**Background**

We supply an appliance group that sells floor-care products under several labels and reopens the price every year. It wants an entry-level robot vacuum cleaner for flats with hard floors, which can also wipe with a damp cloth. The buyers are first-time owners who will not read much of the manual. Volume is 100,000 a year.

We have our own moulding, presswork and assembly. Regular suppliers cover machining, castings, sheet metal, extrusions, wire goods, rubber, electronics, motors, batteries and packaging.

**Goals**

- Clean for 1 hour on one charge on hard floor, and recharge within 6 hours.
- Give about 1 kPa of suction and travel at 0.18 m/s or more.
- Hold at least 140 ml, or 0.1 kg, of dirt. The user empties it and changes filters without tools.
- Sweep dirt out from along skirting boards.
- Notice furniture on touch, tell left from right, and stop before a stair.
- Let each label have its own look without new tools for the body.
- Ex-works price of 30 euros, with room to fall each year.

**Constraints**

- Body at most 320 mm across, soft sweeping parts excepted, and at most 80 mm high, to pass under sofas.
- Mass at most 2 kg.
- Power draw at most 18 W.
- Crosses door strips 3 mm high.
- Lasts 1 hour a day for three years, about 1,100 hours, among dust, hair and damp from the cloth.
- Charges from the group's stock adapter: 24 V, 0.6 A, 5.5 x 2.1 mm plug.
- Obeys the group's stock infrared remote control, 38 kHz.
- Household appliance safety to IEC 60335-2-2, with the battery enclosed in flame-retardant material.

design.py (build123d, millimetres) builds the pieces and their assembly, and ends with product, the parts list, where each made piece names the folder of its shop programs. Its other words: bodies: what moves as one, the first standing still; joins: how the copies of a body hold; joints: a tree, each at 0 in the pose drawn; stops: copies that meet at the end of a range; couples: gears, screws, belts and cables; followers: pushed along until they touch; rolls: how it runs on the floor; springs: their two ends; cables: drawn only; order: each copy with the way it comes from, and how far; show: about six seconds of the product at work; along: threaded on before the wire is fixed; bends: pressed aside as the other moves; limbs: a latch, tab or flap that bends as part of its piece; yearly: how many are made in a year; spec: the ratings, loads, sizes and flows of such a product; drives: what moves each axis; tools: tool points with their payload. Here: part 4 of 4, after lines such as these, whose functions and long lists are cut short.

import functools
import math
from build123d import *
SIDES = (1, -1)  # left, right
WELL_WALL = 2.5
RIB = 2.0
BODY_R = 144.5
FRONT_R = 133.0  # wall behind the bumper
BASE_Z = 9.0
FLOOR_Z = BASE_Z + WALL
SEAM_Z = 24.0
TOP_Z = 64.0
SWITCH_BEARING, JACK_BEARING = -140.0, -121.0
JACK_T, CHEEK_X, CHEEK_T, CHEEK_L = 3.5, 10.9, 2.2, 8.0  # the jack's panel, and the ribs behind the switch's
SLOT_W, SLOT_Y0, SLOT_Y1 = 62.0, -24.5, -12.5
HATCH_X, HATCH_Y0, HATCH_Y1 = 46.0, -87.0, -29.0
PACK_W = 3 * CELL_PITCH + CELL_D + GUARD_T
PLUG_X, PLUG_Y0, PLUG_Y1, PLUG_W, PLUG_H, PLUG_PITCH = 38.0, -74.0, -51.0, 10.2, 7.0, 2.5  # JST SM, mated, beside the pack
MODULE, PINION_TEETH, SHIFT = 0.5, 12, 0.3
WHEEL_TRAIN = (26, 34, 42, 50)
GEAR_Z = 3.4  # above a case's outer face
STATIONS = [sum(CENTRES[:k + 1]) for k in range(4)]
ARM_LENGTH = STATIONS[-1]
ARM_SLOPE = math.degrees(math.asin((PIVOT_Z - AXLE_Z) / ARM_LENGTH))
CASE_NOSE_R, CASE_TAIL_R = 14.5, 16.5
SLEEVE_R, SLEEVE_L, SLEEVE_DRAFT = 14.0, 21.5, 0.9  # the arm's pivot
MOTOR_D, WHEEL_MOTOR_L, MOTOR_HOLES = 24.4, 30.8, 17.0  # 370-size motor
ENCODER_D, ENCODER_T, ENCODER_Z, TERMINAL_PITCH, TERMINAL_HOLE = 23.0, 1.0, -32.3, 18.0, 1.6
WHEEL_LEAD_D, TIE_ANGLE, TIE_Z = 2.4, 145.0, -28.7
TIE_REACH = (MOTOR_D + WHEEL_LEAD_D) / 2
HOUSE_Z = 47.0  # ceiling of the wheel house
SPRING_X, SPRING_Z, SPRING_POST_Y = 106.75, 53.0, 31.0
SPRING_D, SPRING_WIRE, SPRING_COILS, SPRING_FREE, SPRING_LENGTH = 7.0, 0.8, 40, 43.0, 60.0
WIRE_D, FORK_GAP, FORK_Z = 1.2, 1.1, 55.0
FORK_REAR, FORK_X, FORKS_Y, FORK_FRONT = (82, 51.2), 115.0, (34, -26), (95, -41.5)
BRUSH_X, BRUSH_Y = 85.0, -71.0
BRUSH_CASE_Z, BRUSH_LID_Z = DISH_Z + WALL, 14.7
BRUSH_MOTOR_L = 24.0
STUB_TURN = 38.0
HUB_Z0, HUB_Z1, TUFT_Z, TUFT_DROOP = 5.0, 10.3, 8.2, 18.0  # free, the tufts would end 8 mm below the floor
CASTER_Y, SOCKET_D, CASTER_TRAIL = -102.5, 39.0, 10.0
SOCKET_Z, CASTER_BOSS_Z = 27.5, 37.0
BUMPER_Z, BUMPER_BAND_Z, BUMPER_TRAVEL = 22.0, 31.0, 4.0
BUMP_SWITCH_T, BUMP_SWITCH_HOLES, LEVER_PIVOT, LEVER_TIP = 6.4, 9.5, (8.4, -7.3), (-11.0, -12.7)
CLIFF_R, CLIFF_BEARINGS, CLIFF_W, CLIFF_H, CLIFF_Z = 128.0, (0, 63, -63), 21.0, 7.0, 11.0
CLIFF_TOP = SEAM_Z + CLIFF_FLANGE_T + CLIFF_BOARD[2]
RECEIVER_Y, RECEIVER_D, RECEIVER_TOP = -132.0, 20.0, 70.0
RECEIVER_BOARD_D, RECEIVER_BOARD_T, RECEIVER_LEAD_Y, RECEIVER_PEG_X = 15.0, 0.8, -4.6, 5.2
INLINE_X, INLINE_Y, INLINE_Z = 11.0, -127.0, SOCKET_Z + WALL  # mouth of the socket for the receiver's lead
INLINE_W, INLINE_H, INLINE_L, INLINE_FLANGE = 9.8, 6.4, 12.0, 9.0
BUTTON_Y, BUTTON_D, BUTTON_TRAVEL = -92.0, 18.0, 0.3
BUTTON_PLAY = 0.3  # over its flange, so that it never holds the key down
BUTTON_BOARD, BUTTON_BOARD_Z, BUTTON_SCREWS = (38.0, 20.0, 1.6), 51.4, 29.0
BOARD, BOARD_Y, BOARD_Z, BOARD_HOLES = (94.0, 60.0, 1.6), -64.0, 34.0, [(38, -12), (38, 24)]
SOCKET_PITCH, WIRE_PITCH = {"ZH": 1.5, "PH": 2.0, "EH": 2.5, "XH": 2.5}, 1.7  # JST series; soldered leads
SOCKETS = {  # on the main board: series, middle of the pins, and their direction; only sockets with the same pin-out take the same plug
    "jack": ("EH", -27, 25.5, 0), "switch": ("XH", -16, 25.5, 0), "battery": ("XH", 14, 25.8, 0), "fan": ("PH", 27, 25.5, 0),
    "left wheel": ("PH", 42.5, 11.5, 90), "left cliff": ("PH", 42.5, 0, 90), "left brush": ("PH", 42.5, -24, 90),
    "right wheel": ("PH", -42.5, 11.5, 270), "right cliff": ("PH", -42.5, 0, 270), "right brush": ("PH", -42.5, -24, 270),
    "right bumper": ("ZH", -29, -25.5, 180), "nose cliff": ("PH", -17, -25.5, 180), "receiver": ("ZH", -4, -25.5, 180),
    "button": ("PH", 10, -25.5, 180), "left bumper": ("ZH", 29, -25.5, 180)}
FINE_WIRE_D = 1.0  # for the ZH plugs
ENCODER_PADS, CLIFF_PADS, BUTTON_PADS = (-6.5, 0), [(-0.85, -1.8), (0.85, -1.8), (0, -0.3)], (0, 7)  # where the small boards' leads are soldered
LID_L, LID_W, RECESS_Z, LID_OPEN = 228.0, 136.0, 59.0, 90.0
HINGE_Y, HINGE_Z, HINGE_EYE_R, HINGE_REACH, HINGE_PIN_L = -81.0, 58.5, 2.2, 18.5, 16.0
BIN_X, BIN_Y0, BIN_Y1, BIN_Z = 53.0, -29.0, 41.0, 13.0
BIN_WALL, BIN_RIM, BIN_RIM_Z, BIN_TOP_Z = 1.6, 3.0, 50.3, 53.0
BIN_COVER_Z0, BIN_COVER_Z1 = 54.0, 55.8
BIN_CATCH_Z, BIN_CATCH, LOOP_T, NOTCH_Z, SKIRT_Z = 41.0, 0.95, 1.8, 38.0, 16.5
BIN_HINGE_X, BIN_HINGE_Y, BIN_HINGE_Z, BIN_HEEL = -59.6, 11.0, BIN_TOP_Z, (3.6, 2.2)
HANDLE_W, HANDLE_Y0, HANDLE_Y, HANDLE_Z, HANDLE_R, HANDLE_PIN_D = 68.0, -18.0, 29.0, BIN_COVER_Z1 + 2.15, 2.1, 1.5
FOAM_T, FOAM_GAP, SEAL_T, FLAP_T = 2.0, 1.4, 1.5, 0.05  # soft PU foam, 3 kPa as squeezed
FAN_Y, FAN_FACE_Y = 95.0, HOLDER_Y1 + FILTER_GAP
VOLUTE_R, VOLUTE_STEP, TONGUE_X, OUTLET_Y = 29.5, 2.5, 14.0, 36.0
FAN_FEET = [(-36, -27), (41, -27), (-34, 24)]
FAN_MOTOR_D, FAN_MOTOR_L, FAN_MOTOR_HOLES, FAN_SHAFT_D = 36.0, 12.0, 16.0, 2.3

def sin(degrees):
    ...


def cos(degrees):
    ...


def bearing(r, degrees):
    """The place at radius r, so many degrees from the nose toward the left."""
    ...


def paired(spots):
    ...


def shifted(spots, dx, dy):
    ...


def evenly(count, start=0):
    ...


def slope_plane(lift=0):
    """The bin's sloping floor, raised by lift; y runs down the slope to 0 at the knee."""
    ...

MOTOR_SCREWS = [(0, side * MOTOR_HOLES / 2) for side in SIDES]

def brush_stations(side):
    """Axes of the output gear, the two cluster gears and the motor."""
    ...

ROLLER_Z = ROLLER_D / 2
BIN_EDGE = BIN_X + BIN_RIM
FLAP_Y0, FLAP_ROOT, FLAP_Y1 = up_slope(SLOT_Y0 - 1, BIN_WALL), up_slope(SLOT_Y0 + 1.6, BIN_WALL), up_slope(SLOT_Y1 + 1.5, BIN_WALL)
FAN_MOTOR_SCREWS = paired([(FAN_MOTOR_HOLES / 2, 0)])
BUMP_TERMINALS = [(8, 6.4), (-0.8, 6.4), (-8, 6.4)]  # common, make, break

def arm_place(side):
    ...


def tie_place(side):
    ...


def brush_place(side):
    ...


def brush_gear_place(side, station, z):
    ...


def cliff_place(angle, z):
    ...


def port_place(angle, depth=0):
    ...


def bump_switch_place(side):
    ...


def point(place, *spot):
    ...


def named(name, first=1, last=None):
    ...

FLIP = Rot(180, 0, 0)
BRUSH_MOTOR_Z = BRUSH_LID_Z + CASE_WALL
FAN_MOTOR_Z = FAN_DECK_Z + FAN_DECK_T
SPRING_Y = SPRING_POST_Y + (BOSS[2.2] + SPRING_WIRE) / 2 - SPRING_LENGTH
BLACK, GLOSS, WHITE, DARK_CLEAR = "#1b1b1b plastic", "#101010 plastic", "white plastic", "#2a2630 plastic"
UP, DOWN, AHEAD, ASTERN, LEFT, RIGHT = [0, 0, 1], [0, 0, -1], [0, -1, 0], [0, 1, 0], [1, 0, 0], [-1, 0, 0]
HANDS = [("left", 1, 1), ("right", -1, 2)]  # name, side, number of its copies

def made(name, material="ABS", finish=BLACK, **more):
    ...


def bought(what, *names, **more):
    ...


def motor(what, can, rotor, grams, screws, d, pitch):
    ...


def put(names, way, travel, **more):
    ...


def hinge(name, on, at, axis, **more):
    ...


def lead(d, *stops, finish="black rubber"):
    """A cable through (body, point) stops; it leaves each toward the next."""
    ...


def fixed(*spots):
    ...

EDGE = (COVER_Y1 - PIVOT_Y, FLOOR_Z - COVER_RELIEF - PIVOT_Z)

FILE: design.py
ARM_DROP = round(-math.degrees(math.atan2(EDGE[1], EDGE[0]) + math.asin(CASE_NOSE_R / math.hypot(*EDGE)) + math.asin((CASE_TAIL_R - CASE_NOSE_R) / ARM_LENGTH)) - ARM_SLOPE, 1)
# the bin cover opens until its heel meets the bin's rim
BIN_COVER_OPEN = round(180 - math.degrees(math.acos((-BIN_EDGE - BIN_HINGE_X) / math.hypot(*BIN_HEEL)) + math.atan2(BIN_HEEL[1], BIN_HEEL[0])), 1)
BIN_LIFT, LATCH_BEND, LEVER_SWING = 60.0, 4.5, 10.5

pieces = {
    **made("Chassis", "ABS V0"), **made("Top shell"), **made("Lid", finish=GLOSS), **made("Grille"), **made("Hinge clamp"),
    **made("Bumper"), **made("Bumper strip"), **made("Bumper pad", "rubber NBR", "black rubber"),
    **made("Left leaf spring", "stainless spring steel 301", "steel", flexible=True), **made("Right leaf spring", "stainless spring steel 301", "steel", flexible=True),
    **made("Start button", "PC", "#cfd8e6 plastic"), **made("Receiver cap", "PC", DARK_CLEAR), **made("Cliff holder"), **made("Cliff window", "PC", "clear"),
    **made("Main board", "FR4", "green"), **made("Button board", "FR4", "green"), **made("Receiver board", "FR4", "green"),
    **made("Cliff board", "FR4", "black"), **made("Encoder board", "FR4", "green"),
    **made("Battery hatch", "ABS V0"), **made("Scraper frame"), **made("Scraper lip", "rubber NBR", "black rubber"), **made("Mop plate"), **made("Sticker", "PET", WHITE),
    **made("Left wheel cover"), **made("Right wheel cover"), **made("Left inner case", finish=GLOSS), **made("Right inner case", finish=GLOSS), **made("Outer case", finish=GLOSS),
    **made("Pinion", "acetal (POM)", WHITE), **made("Gear 26", "acetal (POM)", WHITE), **made("Gear 34", "acetal (POM)", WHITE), **made("Gear 42", "acetal (POM)", WHITE),
    **made("Axle gear", "acetal (POM)", WHITE), **made("Brush gear", "PA6", WHITE), **made("Axle", "free-cutting steel 11SMnPb30", "steel"),
    **made("Wheel hub"), **made("Tyre", "TPE", "black rubber"), **made("Suspension spring", "spring steel", "steel"),
    **made("Left brush case", "acetal (POM)", GLOSS), **made("Right brush case", "acetal (POM)", GLOSS), **made("Left brush lid", "acetal (POM)"), **made("Right brush lid", "acetal (POM)"),
    **made("Brush stub", "zinc", "nickel"), **made("Brush hub", "PP"),
    **made("Caster fork", "acetal (POM)", GLOSS), **made("Caster roller", "acetal (POM)", GLOSS), **made("Caster stem", "cold-heading steel C10C", "zinc steel"),
    **made("Scroll"), **made("Fan cover"), **made("Impeller", finish="grey plastic"), **made("Impeller shroud", finish="grey plastic"),
    **made("Plenum gasket", "foam", "dark grey rubber"), **made("Filter gasket", "foam", "dark grey rubber"), **made("Duct gasket", "foam", "dark grey rubber"), **made("Bin seal", "foam", "dark grey rubber"),
    **made("Bin", "PC", "clear"), **made("Bin cover", finish="clear"), **made("Bin handle", finish="grey plastic"), **made("Inlet flap", "PET", flexible=True),
    **made("Coarse filter", "PP", "grey plastic"), **made("Filter holder", finish="grey plastic"),
    **bought("TAPPING 2.9x9.5", "Shell screw"), **bought("TAPPING 2.6x8", "Board screw", "Hatch screw", "Cover screw"), **bought("TAPPING 2.6x10", "Hinge screw", "Brush case screw", "Fan screw"),
    **bought("TAPPING 2.2x5", "Spring screw"), **bought("ISO7089 M2.5", "Spring washer"), **bought("TAPPING 2.2x12", "Case screw", "Switch screw"),
    **bought("TAPPING 2.2x6.5", "Button screw", "Leaf screw", "Scraper screw", "Scroll screw"), **bought("TAPPING 2.2x9.5", "Bumper screw", "Stub screw"),  # the gear's square drives the stub, not its screw
    **bought("ISO7045 M3x5", "Wheel motor screw"), **bought("ISO7045 M2x4", "Brush motor screw", "Fan motor screw"),  # set with thread-locking compound
    **bought("ISO2338 2x14", "Gear pin"), **bought("ISO2338 2x16", "Hinge pin"),
    **bought("pin 2 x 28, knurled in the middle", "Bin pin", material="stainless steel", finish="steel", grams=0.7),
    **bought("pin 1.5 x 8, knurled at one end", "Handle pin", material="stainless steel", finish="steel", grams=0.11),
    **bought("pin 2.5 x 26, knurled at one end", "Roller pin", material="stainless steel", finish="steel", grams=1),
    **bought("DIN6799 3.2", "Axle clip"), **bought("DIN6799 2.3", "Caster clip"),
    **bought("SWITCH rocker", "Power switch"), **bought("JACK 5.5x2.1", "Charging jack"), **bought("ISO4035 M8x1", "Jack nut"),
    **bought("sintered bronze bush 4 x 7 x 4, with PAO oil that is safe on ABS", "Inner bush", material="bronze", finish="bronze", grams=0.7),
    **bought("sintered bronze bush 3 x 6 x 3, with PAO oil that is safe on ABS", "Outer bush", material="bronze", finish="bronze", grams=0.4),
    **motor("brushed DC motor RS-370, 12 V 2 W, 6500 rpm, with knurled shaft and tail shaft", "Wheel motor", "Wheel rotor", (57, 1.1), MOTOR_SCREWS, 3, 0.5),
    **motor("brushed DC motor RC-330, 12 V 1 W, 6200 rpm, with knurled shaft", "Brush motor", "Brush rotor", (41, 0.8), paired([(MOTOR_HOLES / 2, 0)]), 2, 0.4),
    **motor("brushless fan motor 3612 with driver, 14.8 V 8 W, 13000 rpm, with knurled shaft", "Fan motor", "Fan rotor", (54, 1), FAN_MOTOR_SCREWS, 2, 0.4),
    **bought("ferrite encoder magnet ring 10 x 2 x 1.5, 8 poles", "Encoder magnet", material="ferrite", finish="dark grey plastic", grams=0.5),
    **bought("lithium-ion battery pack 4S1P 14500, 14.8 V 800 mAh, with protection board and thermistor", "Battery pack", material="plastic", finish="blue plastic", grams=90),
    **bought("JST SM latching plug and socket, 3 poles, 3 A", "Battery plug", "Battery socket", material="PA66", finish=BLACK, grams=0.6),
    **bought("2 mm in-line socket with flange, 3 poles, 2 A", "Receiver socket", material="PA66", finish=WHITE, grams=0.5),
    **bought("2 mm keyed plug with catch, 3 poles, 2 A", "Receiver plug", material="PA66", finish=WHITE, grams=0.2),
    **bought("lever microswitch 19.8 x 6.4, SS-5GL13 pattern, 30 V 0.1 A", "Bumper switch", material="PBT", finish=BLACK, grams=1.6),
    **bought("lever microswitch 19.8 x 6.4, SS-5GL13 pattern, 30 V 0.1 A", "Switch lever", material="stainless steel", finish="steel", grams=0.2),
    **bought("infrared LED 3 mm, 940 nm, 1.3 V 20 mA 0.03 W, with formed legs", "Cliff lamp", material="plastic", finish="clear", grams=0.08),
    **bought("phototransistor 3 mm SFH309FA, with formed legs", "Cliff eye", material="plastic", finish=DARK_CLEAR, grams=0.08),
    **bought("tactile key switch 6 x 6 x 5, 12 V 50 mA", "Key switch", "Key plunger", material="PA66", finish=BLACK, grams=0.15),
    **bought("push-push latch, snap-in 10 x 7", "Push latch", material="acetal", finish=BLACK, grams=0.6),
    **bought("push-push latch, snap-in 10 x 7", "Latch jaws", material="acetal", finish=WHITE, grams=0.1, flexible=True),
    **bought("rubber vibration grommet 8.6 x 4.6", "Fan grommet", material="rubber", finish="black rubber", grams=0.2),
    **bought("brass eyelet 3.6 x 4.6, flange 6.5", "Fan eyelet", material="brass", finish="brass", grams=0.2),
    **bought("nylon cable tie 100 x 2.5", "Cable tie", material="nylon", finish=WHITE, grams=0.25, flexible=True),
    **bought("nylon bristle tuft 2.4 x 53", "Bristle tuft", material="nylon", finish=BLACK, grams=0.2, flexible=True),
    **bought("PP filter mesh, 0.15 thick", "Filter mesh", material="PP", finish=WHITE, grams=0.5, flexible=True),
    **bought("pleated filter H10 with foam seal, 53 x 28 x 9", "Pleated filter", material="filter paper", finish="white paint", grams=2),
    **bought("pleated filter H10 with foam seal, 53 x 28 x 9", "Filter seal", material="foam", finish="dark grey rubber", grams=0.05),
}

bodies = {
    "body": ["Chassis-1"],
    "lid": ["Lid-1"],
    "button": ["Start button-1", "Key plunger-1"],  # the button only lies on the plunger, which doesn't rise with it through its play
    "bumper": ["Bumper-1", "Bumper strip-1", "Bumper pad-1", "Receiver board-1", "Receiver cap-1", *named("Bumper screw", 1, 5)],
    "caster": ["Caster fork-1", "Caster stem-1", "Caster clip-1", "Roller pin-1"],
    "roller": ["Caster roller-1"],
    "fan": ["Fan rotor-1", "Impeller-1", "Impeller shroud-1"],
    "bin": ["Bin-1", "Bin seal-1", "Inlet flap-1", "Coarse filter-1", "Filter mesh-1", "Pleated filter-1", "Filter seal-1", "Filter holder-1"],
    "bin cover": ["Bin cover-1", "Bin pin-1", *named("Handle pin", 1, 2)],
    "handle": ["Bin handle-1"],
}
joints = [
    # the latch holds the lid shut, and lets go when it is pressed in by LATCH_STROKE; that stroke is left inside the bought latch
    hinge("lid", "body", (0, HINGE_Y, HINGE_Z), LEFT, range=[0, LID_OPEN], holds_by="hand"),
    {"name": "button", "type": "slide", "on": "body", "moves": "button", "at": [0, BUTTON_Y, TOP_Z], "axis": DOWN, "range": [-BUTTON_PLAY, BUTTON_TRAVEL], "holds_by": ["Key plunger-1", "Key switch-1"]},
    {"name": "bumper", "type": "slide", "on": "body", "moves": "bumper", "at": [0, -FRONT_R, SEAM_Z], "axis": ASTERN, "range": [0, BUMPER_TRAVEL]},
    hinge("caster", "body", (0, CASTER_Y, SOCKET_Z), UP),
    hinge("roller", "caster", (0, CASTER_Y - CASTER_TRAIL, ROLLER_Z), LEFT),
    hinge("fan", "body", (0, FAN_Y, FAN_MOTOR_Z), UP),
    {"name": "bin", "type": "slide", "on": "body", "moves": "bin", "at": [0, (BIN_Y0 + BIN_Y1) / 2, BIN_RIM_Z], "axis": UP, "range": [0, BIN_LIFT], "comes_out": True, "holds_by": "hand", "after": {"lid": LID_OPEN}},
    # the cover's loop and the bin's catch hold it shut; unlatched, it swings freely
    hinge("bin cover", "bin", (BIN_HINGE_X, BIN_HINGE_Y, BIN_HINGE_Z), AHEAD, range=[0, BIN_COVER_OPEN], holds_by=["Bin cover-1", "Bin-1"], after={"lid": LID_OPEN, "bin": BIN_LIFT, "bin latch": LATCH_BEND}),
    hinge("handle", "bin cover", (0, HANDLE_Y, HANDLE_Z), RIGHT, range=[0, 90], after={"lid": LID_OPEN}),
]
stops = [
    {"joint": "lid", "at": 0, "between": ["Lid-1", "Latch jaws-1"]}, {"joint": "lid", "at": LID_OPEN, "between": ["Lid-1", "Top shell-1"]},
    {"joint": "button", "at": -BUTTON_PLAY, "between": ["Start button-1", "Top shell-1"]}, {"joint": "button", "at": BUTTON_TRAVEL, "between": ["Key plunger-1", "Key switch-1"]},
    {"joint": "bumper", "at": 0, "between": ["Bumper strip-1", "Chassis-1"]}, {"joint": "bumper", "at": BUMPER_TRAVEL, "between": ["Bumper-1", "Chassis-1"]},
    {"joint": "bin", "at": 0, "between": ["Bin-1", "Top shell-1"]},
    {"joint": "bin cover", "at": BIN_COVER_OPEN, "between": ["Bin cover-1", "Bin-1"]},
    *[{"joint": "handle", "at": angle, "between": ["Bin handle-1", "Bin cover-1"]} for angle in (0, 90)],
]
joins = [
    ["Bumper pad-1", "Bumper-1", "glue"], ["Receiver cap-1", "Bumper-1", "glue"], ["Sticker-1", "Chassis-1", "glue"], ["Mop plate-1", "Chassis-1", "snap"],
    ["Power switch-1", "Chassis-1", "snap"], ["Push latch-1", "Top shell-1", "snap"], ["Key switch-1", "Button board-1", "solder"],
    ["Receiver plug-1", "Receiver socket-1", "snap"],
    ["Caster stem-1", "Caster fork-1", "press"], ["Roller pin-1", "Caster fork-1", "press"],
    ["Impeller-1", "Fan rotor-1", "press"], ["Impeller shroud-1", "Impeller-1", "weld"],
    ["Plenum gasket-1", "Chassis-1", "glue"], ["Filter gasket-1", "Scroll-1", "glue"], ["Duct gasket-1", "Chassis-1", "glue"],
    ["Bin seal-1", "Bin-1", "glue"], ["Inlet flap-1", "Bin-1", "glue"], ["Filter mesh-1", "Coarse filter-1", "weld"], ["Coarse filter-1", "Bin-1", "rests"], ["Filter holder-1", "Bin-1", "snap"], ["Bin pin-1", "Bin cover-1", "press"],
    *[[pin, "Bin cover-1", "press"] for pin in named("Handle pin", 1, 2)],
    ["Battery socket-1", "Battery hatch-1", "rests"],  # it hangs on its leads, and is tucked in before the hatch is shut
]
couples, springs, followers, modules = [], [], [], []
drives = [{"joint": "fan", "by": ["Fan motor-1", "Fan rotor-1"], "rated": 0.0045, "peak": 0.012, "speed": 13000 * 6, "brake": False}]

for n in range(1, len(CLIFF_BEARINGS) + 1):
    holder, board, optics, panes = f"Cliff holder-{n}", f"Cliff board-{n}", [f"Cliff lamp-{n}", f"Cliff eye-{n}"], named("Cliff window", 2 * n - 1, 2 * n)
    joins += [*[[pane, holder, "glue"] for pane in panes], *[[part, board, "solder"] for part in optics]]
    modules += [{"group": f"cliff board {n}", "steps": [{"put": [board]}, put(optics, DOWN, 10)]},
                {"group": f"cliff sensor {n}", "steps": [{"put": [holder]}, put(panes, DOWN, 10), put(f"@cliff board {n}", UP, 15)]}]

for hand, side, n in HANDS:
    arm, wheel, brush, out, inward = f"{hand} arm", f"{hand} wheel", f"{hand} brush", [side, 0, 0], [-side, 0, 0]
    case, brush_case, brush_lid = (f"{hand.title()} {name}-1" for name in ("inner case", "brush case", "brush lid"))
    pins, brush_pins, tufts = named("Gear pin", 3 * n - 2, 3 * n), named("Gear pin", 2 * n + 5, 2 * n + 6), named("Bristle tuft", 3 * n - 2, 3 * n)
    case_screws, motor_screws = named("Case screw", 3 * n - 2, 3 * n), named("Wheel motor screw", 2 * n - 1, 2 * n)
    bodies[arm] = [case, *pins, *case_screws, *motor_screws, *[f"{name}-{n}" for name in ("Outer case", "Wheel motor", "Encoder board", "Cable tie", "Inner bush", "Outer bush")]]
    bodies[wheel] = [f"{name}-{n}" for name in ("Axle", "Axle gear", "Wheel hub", "Tyre", "Axle clip")] + [f"Axle clip-{n + 2}"]
    bodies[brush] = [*tufts, *[f"{name}-{n}" for name in ("Brush gear", "Brush stub", "Stub screw", "Brush hub")]]
    joints += [hinge(arm, "body", point(arm_place(side), 0, 0, -SLEEVE_L / 2), RIGHT, range=[0, ARM_DROP], lifted=True),
               hinge(wheel, arm, point(arm_place(side), ARM_LENGTH, 0, 0), LEFT), hinge(brush, "body", point(brush_place(side), 0, 0, 0), [0, 0, -side])]
    stops += [{"joint": arm, "at": 0, "between": [case, "Chassis-1"]}, {"joint": arm, "at": ARM_DROP, "between": [case, f"{hand.title()} wheel cover-1"]}]
    bodies[f"{hand} lever"] = [f"Switch lever-{n}"]
    joints.append(hinge(f"{hand} lever", "body", point(bump_switch_place(side), *LEVER_PIVOT, 0), [0, 0, -side], range=[0, LEVER_SWING]))
    followers.append({"joint": f"{hand} lever", "between": [f"Switch lever-{n}", "Bumper-1"], "toward": -1})
    # each train from its output back to its motor: body, its copies, a point of its axis, teeth that it drives
    trains = [(wheel, f"Axle gear-{n}", arm, LEFT, [
                  (f"{wheel} gear 3", [f"Gear 42-{n}"], point(arm_place(side), STATIONS[2], 0, GEAR_Z)), (f"{wheel} gear 2", [f"Gear 34-{n}"], point(arm_place(side), STATIONS[1], 0, GEAR_Z)),
                  (f"{wheel} gear 1", [f"Gear 26-{n}"], point(arm_place(side), STATIONS[0], 0, GEAR_Z)),
                  (f"{wheel} rotor", [f"Pinion-{n}", f"Wheel rotor-{n}", f"Encoder magnet-{n}"], point(arm_place(side), 0, 0, 0))]),
              (brush, f"Brush gear-{n}", "body", [0, 0, -side], [
                  (f"{brush} gear 2", [f"Gear 42-{n + 2}"], point(brush_gear_place(side, 1, GEAR_Z))), (f"{brush} gear 1", [f"Gear 34-{n + 2}"], point(brush_gear_place(side, 2, GEAR_Z))),
                  (f"{brush} rotor", [f"Pinion-{n + 2}", f"Brush rotor-{n}"], point(brush_gear_place(side, 3, BRUSH_MOTOR_Z)))])]
    for drive, gear, frame, axis, stages in trains:
        for (name, copies, at), teeth in zip(stages, WHEEL_TRAIN[::-1]):
            bodies[name] = copies
            joints.append(hinge(name, frame, at, axis))
            couples.append({"follows": name, "drive": drive, "ratio": -teeth / PINION_TEETH, "between": [copies[0], gear]})
            drive, gear = name, copies[0]
    # 2 and 6 mN m through 89.5 : 1, 1.1 and 3 mN m through 41.3 : 1, at 90% a stage
    drives += [{"joint": wheel, "by": [f"Wheel motor-{n}", f"Wheel rotor-{n}"], "rated": 0.11, "peak": 0.35, "speed": 435, "brake": False},
               {"joint": brush, "by": [f"Brush motor-{n}", f"Brush rotor-{n}"], "rated": 0.033, "peak": 0.09, "speed": 900, "brake": False}]
    springs += [{"copy": f"Suspension spring-{n}", "from": [arm, [side * SPRING_X, SPRING_Y, SPRING_Z]], "to": ["body", [side * SPRING_X, SPRING_Y + SPRING_LENGTH, SPRING_Z]]}]
    joins += [[f"Pinion-{n}", f"Wheel rotor-{n}", "press"], [f"Encoder magnet-{n}", f"Wheel rotor-{n}", "glue"], [f"Encoder board-{n}", f"Wheel motor-{n}", "solder"],
              [f"Cable tie-{n}", f"Wheel motor-{n}", "tie"],
              [f"Inner bush-{n}", case, "press"], [f"Outer bush-{n}", f"Outer case-{n}", "press"], [f"Tyre-{n}", f"Wheel hub-{n}", "overmould"],
              [f"Pinion-{n + 2}", f"Brush rotor-{n}", "press"], [f"Brush hub-{n}", f"Brush stub-{n}", "snap"],
              *[[pin, case, "press"] for pin in pins], *[[pin, brush_case, "press"] for pin in brush_pins], *[[f"Brush hub-{n}", tuft, "overmould"] for tuft in tufts]]
    clip_way = point(Rot(-ARM_SLOPE, 0, 0), 0, -1, 0)
    modules += [
        {"group": f"{hand} axle", "steps": [{"put": [f"Axle-{n}"]}, put(f"Axle clip-{n + 2}", clip_way, 6)]},
        {"group": f"{hand} outer case", "steps": [{"put": [f"Outer case-{n}"]}, put(f"Outer bush-{n}", inward, 10)]},
        # the tyre is moulded onto its hub, not pushed on
        {"group": wheel, "steps": [{"put": [f"Wheel hub-{n}"]}, put(f"Tyre-{n}", out, 20)]},
        {"group": arm, "steps": [
            {"put": [case]}, put(f"Inner bush-{n}", out, 15), put(pins, out, 20), put([f"Wheel motor-{n}", f"Wheel rotor-{n}"], inward, 35), put(motor_screws, out, 15),
            put(f"Pinion-{n}", out, 15), put(f"Encoder board-{n}", inward, 10), put(f"Encoder magnet-{n}", inward, 10), {"put": [f"Cable tie-{n}"], "in_place": "tied"},
            put([f"Gear 26-{n}", f"Gear 42-{n}"], out, 20), put(f"Gear 34-{n}", out, 20), put(f"@{hand} axle", out, 40), put(f"Axle gear-{n}", out, 20),
            put(f"@{hand} outer case", out, 15), put(case_screws, out, 15), put(f"@{wheel}", inward, 25), put(f"Axle clip-{n}", clip_way, 6)]},
        {"group": f"{hand} brush lid", "steps": [{"put": [brush_lid]}, put([f"Brush motor-{n}", f"Brush rotor-{n}"], UP, 15), put(named("Brush motor screw", 2 * n - 1, 2 * n), DOWN, 10), put(f"Pinion-{n + 2}", DOWN, 10)]},
        {"group": f"{hand} brush drive", "steps": [
            {"put": [brush_case]}, put(brush_pins, UP, 20), put(f"Gear 42-{n + 2}", UP, 20), put(f"Gear 34-{n + 2}", UP, 20), put(f"Brush gear-{n}", UP, 25),
            put(f"Brush stub-{n}", DOWN, 10), put(f"Stub screw-{n}", DOWN, 15)]},
        # the tufts are laid in the hub's mould, not pushed in
        {"group": brush, "steps": [{"put": [f"Brush hub-{n}"]}, *[put(tuft, point(Rot(0, 0, side * STUB_TURN + 90 + side * 90 + angle) * Rot(0, TUFT_DROOP, 0), 1, 0, 0), 15) for tuft, angle in zip(tufts, evenly(3))]]},
    ]

order = [
    *modules,
    {"group": "caster", "steps": [{"put": ["Caster fork-1"]}, put("Caster stem-1", UP, 15), put("Caster roller-1", DOWN, 20), put("Roller pin-1", LEFT, 35)]},
    {"group": "impeller", "steps": [{"put": ["Impeller-1"]}, put("Impeller shroud-1", DOWN, 10)]},
    {"group": "fan head", "steps": [{"put": ["Fan cover-1"]}, put(["Fan motor-1", "Fan rotor-1"], UP, 25), put(named("Fan motor screw", 1, 2), DOWN, 10), put("@impeller", DOWN, 15)]},
    {"group": "fan", "steps": [{"put": ["Scroll-1"]}, put("@fan head", UP, 30), put(named("Scroll screw", 1, 3), UP, 15), put("Filter gasket-1", AHEAD, 10),
                               *[put(f"Fan grommet-{k}", [*Vector(*foot).normalized()], 12) for k, foot in enumerate(FAN_FEET, 1)], put(named("Fan eyelet", 1, 3), UP, 30)]},
    {"group": "coarse filter", "steps": [{"put": ["Coarse filter-1"]}, put("Filter mesh-1", [0, -0.707, -0.707], 20)]},
    {"group": "fine filter", "steps": [{"put": ["Filter holder-1"]}, put(["Pleated filter-1", "Filter seal-1"], AHEAD, 15)]},
    {"group": "bin cover", "steps": [{"put": ["Bin cover-1"]}, put("Bin handle-1", UP, 10), put("Handle pin-1", LEFT, 12), put("Handle pin-2", RIGHT, 12)]},
    {"group": "bin", "steps": [{"put": ["Bin-1"]}, put("Inlet flap-1", UP, 45), put("Bin seal-1", UP, 10), put("@fine filter", ASTERN, 15), put("@coarse filter", UP, 45),
                               {"put": ["@bin cover"], "path": [[0.8, 0, 0], [0, 0, 18]]}, put("Bin pin-1", ASTERN, 32)]},
    {"group": "button board", "steps": [{"put": ["Button board-1"]}, put(["Key switch-1", "Key plunger-1"], UP, 10)]},
    {"group": "top", "steps": [
        {"put": ["Top shell-1"]}, put(["Push latch-1", "Latch jaws-1"], UP, 15), put("@bin", UP, 60),
        {"put": ["Lid-1"], "turn": {"at": [0, HINGE_Y, HINGE_Z], "axis": LEFT, "angle": 45}, "path": [[0, 14.2, 0], [0, 0, 30]]},
        put("Hinge pin-1", LEFT, 18), put("Hinge pin-2", RIGHT, 18), put(named("Hinge clamp", 1, 2), DOWN, 40), put(named("Hinge screw", 1, 2), DOWN, 40),
        put("Start button-1", DOWN, 45), put("@button board", DOWN, 45), put(named("Button screw", 1, 2), DOWN, 40)]},
    {"group": "bumper", "steps": [{"put": ["Bumper-1"]}, put("Bumper pad-1", AHEAD, 30), put("Receiver board-1", UP, 10), put("Receiver cap-1", UP, 10)]},
    {"put": ["Chassis-1"]},
    put("@caster", DOWN, 40), put("Caster clip-1", RIGHT, 8),
    put([f"@cliff sensor {n}" for n in (1, 2, 3)], UP, 20), put("Receiver socket-1", UP, 15),
    put("Power switch-1", [*bearing(1, SWITCH_BEARING), 0], 25), put("Charging jack-1", [*bearing(1, JACK_BEARING), 0], 20), put("Jack nut-1", [*bearing(-1, JACK_BEARING), 0], 13),
    put(["@left brush drive", "@right brush drive"], UP, 45), put(["@left brush lid", "@right brush lid"], UP, 30), put(named("Brush case screw", 1, 4), UP, 30),
    put(["Plenum gasket-1", "Duct gasket-1"], UP, 40), put("@fan", UP, 40), put(named("Fan screw", 1, 3), UP, 40),
    # the arms' sleeves and thrust faces get the gears' grease before they go into their saddles
    put(["@left arm", "@right arm"], DOWN, 55), put(["Left wheel cover-1", "Right wheel cover-1"], DOWN, 25), put(named("Cover screw", 1, 6), DOWN, 15),
    put(named("Suspension spring", 1, 2), UP, 15), put(named("Spring washer", 1, 2), UP, 15), put(named("Spring screw", 1, 2), UP, 15),
    put(["Bumper switch-1", "Switch lever-1"], UP, 30), put(["Bumper switch-2", "Switch lever-2"], UP, 30), put(named("Switch screw", 1, 4), UP, 30),
    put(["Left leaf spring-1", "Right leaf spring-1"], UP, 30), put(named("Leaf screw", 1, 2), UP, 30),
    put("Main board-1", UP, 30), put(named("Board screw", 1, 4), UP, 30), put("Grille-1", UP, 30),
    # the button's lead has a loop, and is plugged in while the top is held 80 mm up; the receiver's is plugged in from the front while the bumper is held 70 mm off
    put("@top", UP, 60), put(named("Shell screw", 1, 6), DOWN, 55),
    put("Receiver plug-1", AHEAD, 20), put("@bumper", AHEAD, 150), put("Bumper strip-1", DOWN, 25), put(named("Bumper screw", 1, 5), DOWN, 25),
    put("Scraper lip-1", DOWN, 12), put("Scraper frame-1", DOWN, 12), put(named("Scraper screw", 1, 3), DOWN, 15),
    # the hole round the battery's lead is closed from below with neutral-curing silicone sealant of class V0 before the pack goes in;
    # a grade low in volatile siloxanes, which would foul the contacts of the brushed motors and switches
    put("Battery pack-1", DOWN, 30), put(["Battery plug-1", "Battery socket-1"], DOWN, 30),
    {"put": ["Battery hatch-1"], "turn": {"at": [0, HATCH_Y1, BASE_Z], "axis": LEFT, "angle": 15}, "path": [[0, -2.4, -0.5], [0, 0, -20]]}, put(named("Hatch screw", 1, 2), DOWN, 15),
    put("Sticker-1", DOWN, 10), put("Mop plate-1", DOWN, 20), put(["@left brush", "@right brush"], DOWN, 15),
]


COLOURS, PLUG_Z = ("red", "black", "white", "blue"), FLOOR_Z + 3.2


def plug(name, pin=0):
    """Down into a socket of the main board, so many pitches from its middle."""
    series, x, y, turn = SOCKETS[name]
    x, y = x + pin * SOCKET_PITCH[series] * cos(turn), BOARD_Y + y + pin * SOCKET_PITCH[series] * sin(turn)
    return fixed((x, y, BOARD_Z + 9), (x, y, BOARD_Z + BOARD[2]))


def cores(name, ends, *way, apart=(0, 0, -1.4), d=WIRE_D):
    """Single wires, side by side from a part's terminals to its socket."""
    steps = [k - (len(ends) - 1) / 2 for k in range(len(ends))]
    return [lead(d, *fixed(end, *[tuple(Vector(spot) + Vector(apart) * step) for spot in way]), *plug(name, step), finish=f"{colour} rubber")
            for end, step, colour in zip(ends, steps, COLOURS)]


def cliff_pads(angle):
    return [point(cliff_place(angle, CLIFF_TOP) * FLIP, *spot, 0) for spot in CLIFF_PADS]


def forked(side, layer):
    """The way of two wires through the forks at the side and front of a wheel house, in the lower (0) or upper (1) layer."""
    z, (x, y) = HOUSE_Z + WELL_WALL + 0.1 + WIRE_D * (1 + 2 * layer), FORK_FRONT
    spots = [(FORK_X, FORKS_Y[0] + 8), *[(FORK_X, at + way) for at in FORKS_Y for way in (3, -3)], (FORK_X - 2.5, y + 3), (x + 10, y), (x + 3, y), (x - 3, y), (x - 17, y - 5)]
    return [(side * u, v, z) for u, v in spots]


STACKED = (0, 0, -WIRE_D)
INLINE_MID = INLINE_Z + INLINE_H / 2

# Rails: pack 14.8 V, 2 A fuse, through the side switch; 3.3 V 0.15 A for logic and sensors; jack 24 V 0.6 A.
# Charging: a CN3704 regulates 0.2 A and 16.8 V, watches the pack's thermistor and ends the charge, without the controller.
# The 12 V motors get their voltage by pulse width, each from a timer channel of its own.
# Wheel motors (limited to 0.4 A): a DRV8870 bridge each, by a five-core lead that also serves the Hall encoder.
# Brush motors (cut off at 0.2 A) and fan (0.6 A): a MOSFET, flywheel diode and shunt each, by twin leads.
# The controller adds up the drives' currents, and switches off the fan and brushes before the total reaches 18 W.
# Cliff sensors, bumper switches, remote receiver, start key and lamp: controller pins, each by its own lead. The side switch cuts all drives.
# The leads to the wheels and the receiver are drawn as one strand each, and all leads without their plugs for the main board
cables = [
    *[lead(WIRE_D, *fixed((PACK_W / 2, -35 + 1.3 * k, 19), (35.5 + 1.3 * k, -37.5 + 1.3 * k, 18.5), (PLUG_X + k * PLUG_PITCH, -45, PLUG_Z), (PLUG_X + k * PLUG_PITCH, PLUG_Y1, PLUG_Z)),
           finish=f"{colour} rubber") for k, colour in zip((-1, 0, 1), COLOURS)],
    *cores("battery", [(PLUG_X + k * PLUG_PITCH, PLUG_Y0, PLUG_Z) for k in (-1, 0, 1)],
           (PLUG_X, -78, 19), (PLUG_X, -72, 23.5), (PLUG_X, -55, 23.5), (39, -49, 30.5), (48, -47, 32), (51.5, -41, 39), (40, -41.5, 45.5), (21, -40, 47), apart=(1.2, 1.2, 0)),
    *cores("fan", [(0, FAN_Y + side * TERMINAL_PITCH / 2, FAN_MOTOR_Z + FAN_MOTOR_L + 2) for side in SIDES],
           (19, 92, 52.5), (36, 76, 50), (58, 57, 50.5), *[(FORK_REAR[0] + way, FORK_REAR[1], forked(1, 0)[0][2]) for way in (-9, -3, 3, 18)], *forked(1, 0),
           (64, -49, 46), (54, -46, 46), (44, -43, 50), (32, -39, 50), apart=STACKED),
    *cores("switch", [point(port_place(SWITCH_BEARING), side * 3.5, 0, -17) for side in SIDES],
           (-77, 87, 33), (-84, 72, 38), (-104, 60, 45), (-113, 51, 50), *forked(-1, 0), (-64, -49, 44), (-52, -45, 44), (-40, -43, 46), (-22, -41, 48), apart=STACKED),
    *cores("jack", [point(port_place(JACK_BEARING, RIB - JACK_T), 0, side * 2, -13) for side in SIDES],
           (-107, 63, 35), (-110, 57, 43), (-115, 50, 52), *forked(-1, 1), (-64, -49, 46.5), (-52, -45, 46.5), (-42, -42, 48.5), (-32, -39, 49), apart=STACKED),
    *cores("nose cliff", cliff_pads(0), (0, -126.3, 32), (-7, -116, 40), (-15, -97, 47), apart=(-1.3, 0, 0)),
    # the receiver's own lead lies in a loop between the bumper and the front wall
    lead(1.6, ("bumper", (0, RECEIVER_Y + RECEIVER_LEAD_Y, TOP_Z)), ("bumper", (0, -137, 58.5)),
         *fixed(*[(*bearing(FRONT_R + 1.4, angle), z) for angle, z in ((-4, 54), (-12, 54), (-14.5, 49), (-12, 44), (-3, 44), (3, 39))],
                (INLINE_X, INLINE_Y - 6, INLINE_MID + 0.5), (INLINE_X, INLINE_Y - 2.4, INLINE_MID))),
    lead(1.6, *fixed((INLINE_X, INLINE_Y + INLINE_L, INLINE_MID), (INLINE_X, -110, INLINE_MID + 1), (5, -103, 42), (-3, -95, 47)), *plug("receiver")),
    *cores("button", [(BUTTON_PADS[0] + (k - 1.5) * WIRE_PITCH, BUTTON_Y + BUTTON_PADS[1], BUTTON_BOARD_Z) for k in range(4)],
           (-1, -80, 46.5), (-10, -74, 46.5), (-21, -66, 46.5), (-20, -54, 46.5), (-6, -48, 46.5), (12, -50, 46.5), (22, -60, 46.5), (19, -74, 47), (11, -82, 47.5), apart=(0, 0, 1.3)),
]
for hand, side, n in HANDS:
    motor_x, motor_y = shifted(brush_stations(side), side * BRUSH_X, BRUSH_Y)[-1]
    on_motor = [point(arm_place(side), *ENCODER_PADS, ENCODER_Z - ENCODER_T), point(arm_place(side), -8.5, side * 3.5, -35.8),
                *[point(tie_place(side), TIE_REACH + lift, 0, side * along) for lift, along in ((0.3, -5), (0, -2), (0, 2))]]
    cables += [
        lead(WHEEL_LEAD_D, *[(f"{hand} arm", spot) for spot in on_motor], *fixed((side * 75.3, -35, 47), (side * 71.5, -37, 53), (side * 62, -43, 54), (side * 49, -50, 51)), *plug(f"{hand} wheel")),
        *cores(f"{hand} cliff", cliff_pads(side * CLIFF_BEARINGS[1]), (side * 112, -57.2, 33), (side * 100, -58, 40), (side * 70, -62, 44), (side * 49, -65.5, 48), apart=(0, 1.3 * side, 0)),
        *cores(f"{hand} brush", [(motor_x, motor_y + way * side * TERMINAL_PITCH / 2, BRUSH_CASE_Z + BRUSH_MOTOR_Z + BRUSH_MOTOR_L + 2) for way in SIDES[::-1]],
              (side * 52, -88, 58.6), (side * 47.5, -89, 54), (side * 46, -88.5, 48), apart=(0, 1.4 * side, 0)),
        *cores(f"{hand} bumper", [point(bump_switch_place(side), *terminal, 0) for terminal in BUMP_TERMINALS[:2]],
              (side * 80, -72.5, 44), (side * 77.5, -79, 48.5), (side * 77, -90, 48.5), (side * 68, -99, 46), (side * 55, -98.4, 44), (side * 42, -98, 44), (side * 31, -95, 47), d=FINE_WIRE_D),
    ]

product = {
    "name": "Robot vacuum cleaner, 290 mm, with two side brushes and a mop plate",
    "yearly": 100000,
    "pieces": pieces,
    "bodies": bodies,
    "joins": joins,
    "joints": joints,
    "stops": stops,
    "couples": couples,
    "drives": drives,
    "springs": springs,
    "followers": followers,
    "bends": [["Left leaf spring-1", "Bumper-1"], ["Right leaf spring-1", "Bumper-1"], ["Latch jaws-1", "Lid-1"]],
    "limbs": [
        {"name": "bin latch", "of": "Bin cover-1", "box": [[BIN_EDGE, BIN_HINGE_Y - 10, BIN_CATCH_Z - 3], [BIN_EDGE + LOOP_T + 0.8, BIN_HINGE_Y + 10, BIN_COVER_Z0 - 0.1]],
         "at": [BIN_EDGE + 0.15 + LOOP_T / 2, BIN_HINGE_Y, BIN_COVER_Z0], "axis": AHEAD, "range": [0, LATCH_BEND]},
        {"name": "flap", "of": "Inlet flap-1", "box": [[-SLOT_W, FLAP_ROOT, -1], [SLOT_W, FLAP_Y1 + 1, 1]], "at": point(slope_plane(BIN_WALL).location, 0, FLAP_ROOT, FLAP_T / 2), "axis": LEFT, "range": [0, 60]},
    ],
    "rolls": {"along": AHEAD, "wheels": [["left wheel", "Tyre-1"], ["right wheel", "Tyre-2"], ["roller", "Caster roller-1"]]},
    "tools": [{"on": "Bin-1", "at": [0, (BIN_Y0 + BIN_Y1) / 2, 30], "payload_kg": 0.1}],
    "cables": cables,
    "order": order,
    "show": [
        {"move": {"button": BUTTON_TRAVEL}, "seconds": 0.3},
        {"move": {"button": 0, "caster": 180, "left brush": 180, "right brush": 180, "fan": 720}, "seconds": 0.7},
        {"move": {"roll": 260, "left brush": 1260, "right brush": 1260, "fan": 5040}, "seconds": 2, "steady": True},
        {"move": {"bumper": BUMPER_TRAVEL}, "seconds": 0.3},
        {"move": {"roll": 120, "bumper": 0, "caster": 360, "left brush": 1800, "right brush": 1800, "fan": 7200}, "seconds": 1.2},  # backs 140 mm for show only; the robot itself backs at most 40
        {"move": {"lid": LID_OPEN}, "seconds": 0.8},
        {"move": {"handle": 90}, "seconds": 0.4},
        {"move": {"bin": BIN_LIFT}, "seconds": 0.8},
    ],
    # 18 W is the most that it takes, with every motor at its rating. On a hard floor the fan takes 8 W, the wheels 1.5, the brushes 1 and the logic 0.3: an hour from 11.8 Wh
    "spec": {"size": [290, 290, 70], "grams": 1800, "volts": 14.8, "watts": 18, "run_hours": 1,
             "flows": [{"of": "air", "bar": 0.01, "in": [0, (SLOT_Y0 + SLOT_Y1) / 2, BASE_Z + 1], "out": [TONGUE_X + 10, BODY_R - 8, 37], "open": {"flap": 45}}]},
}
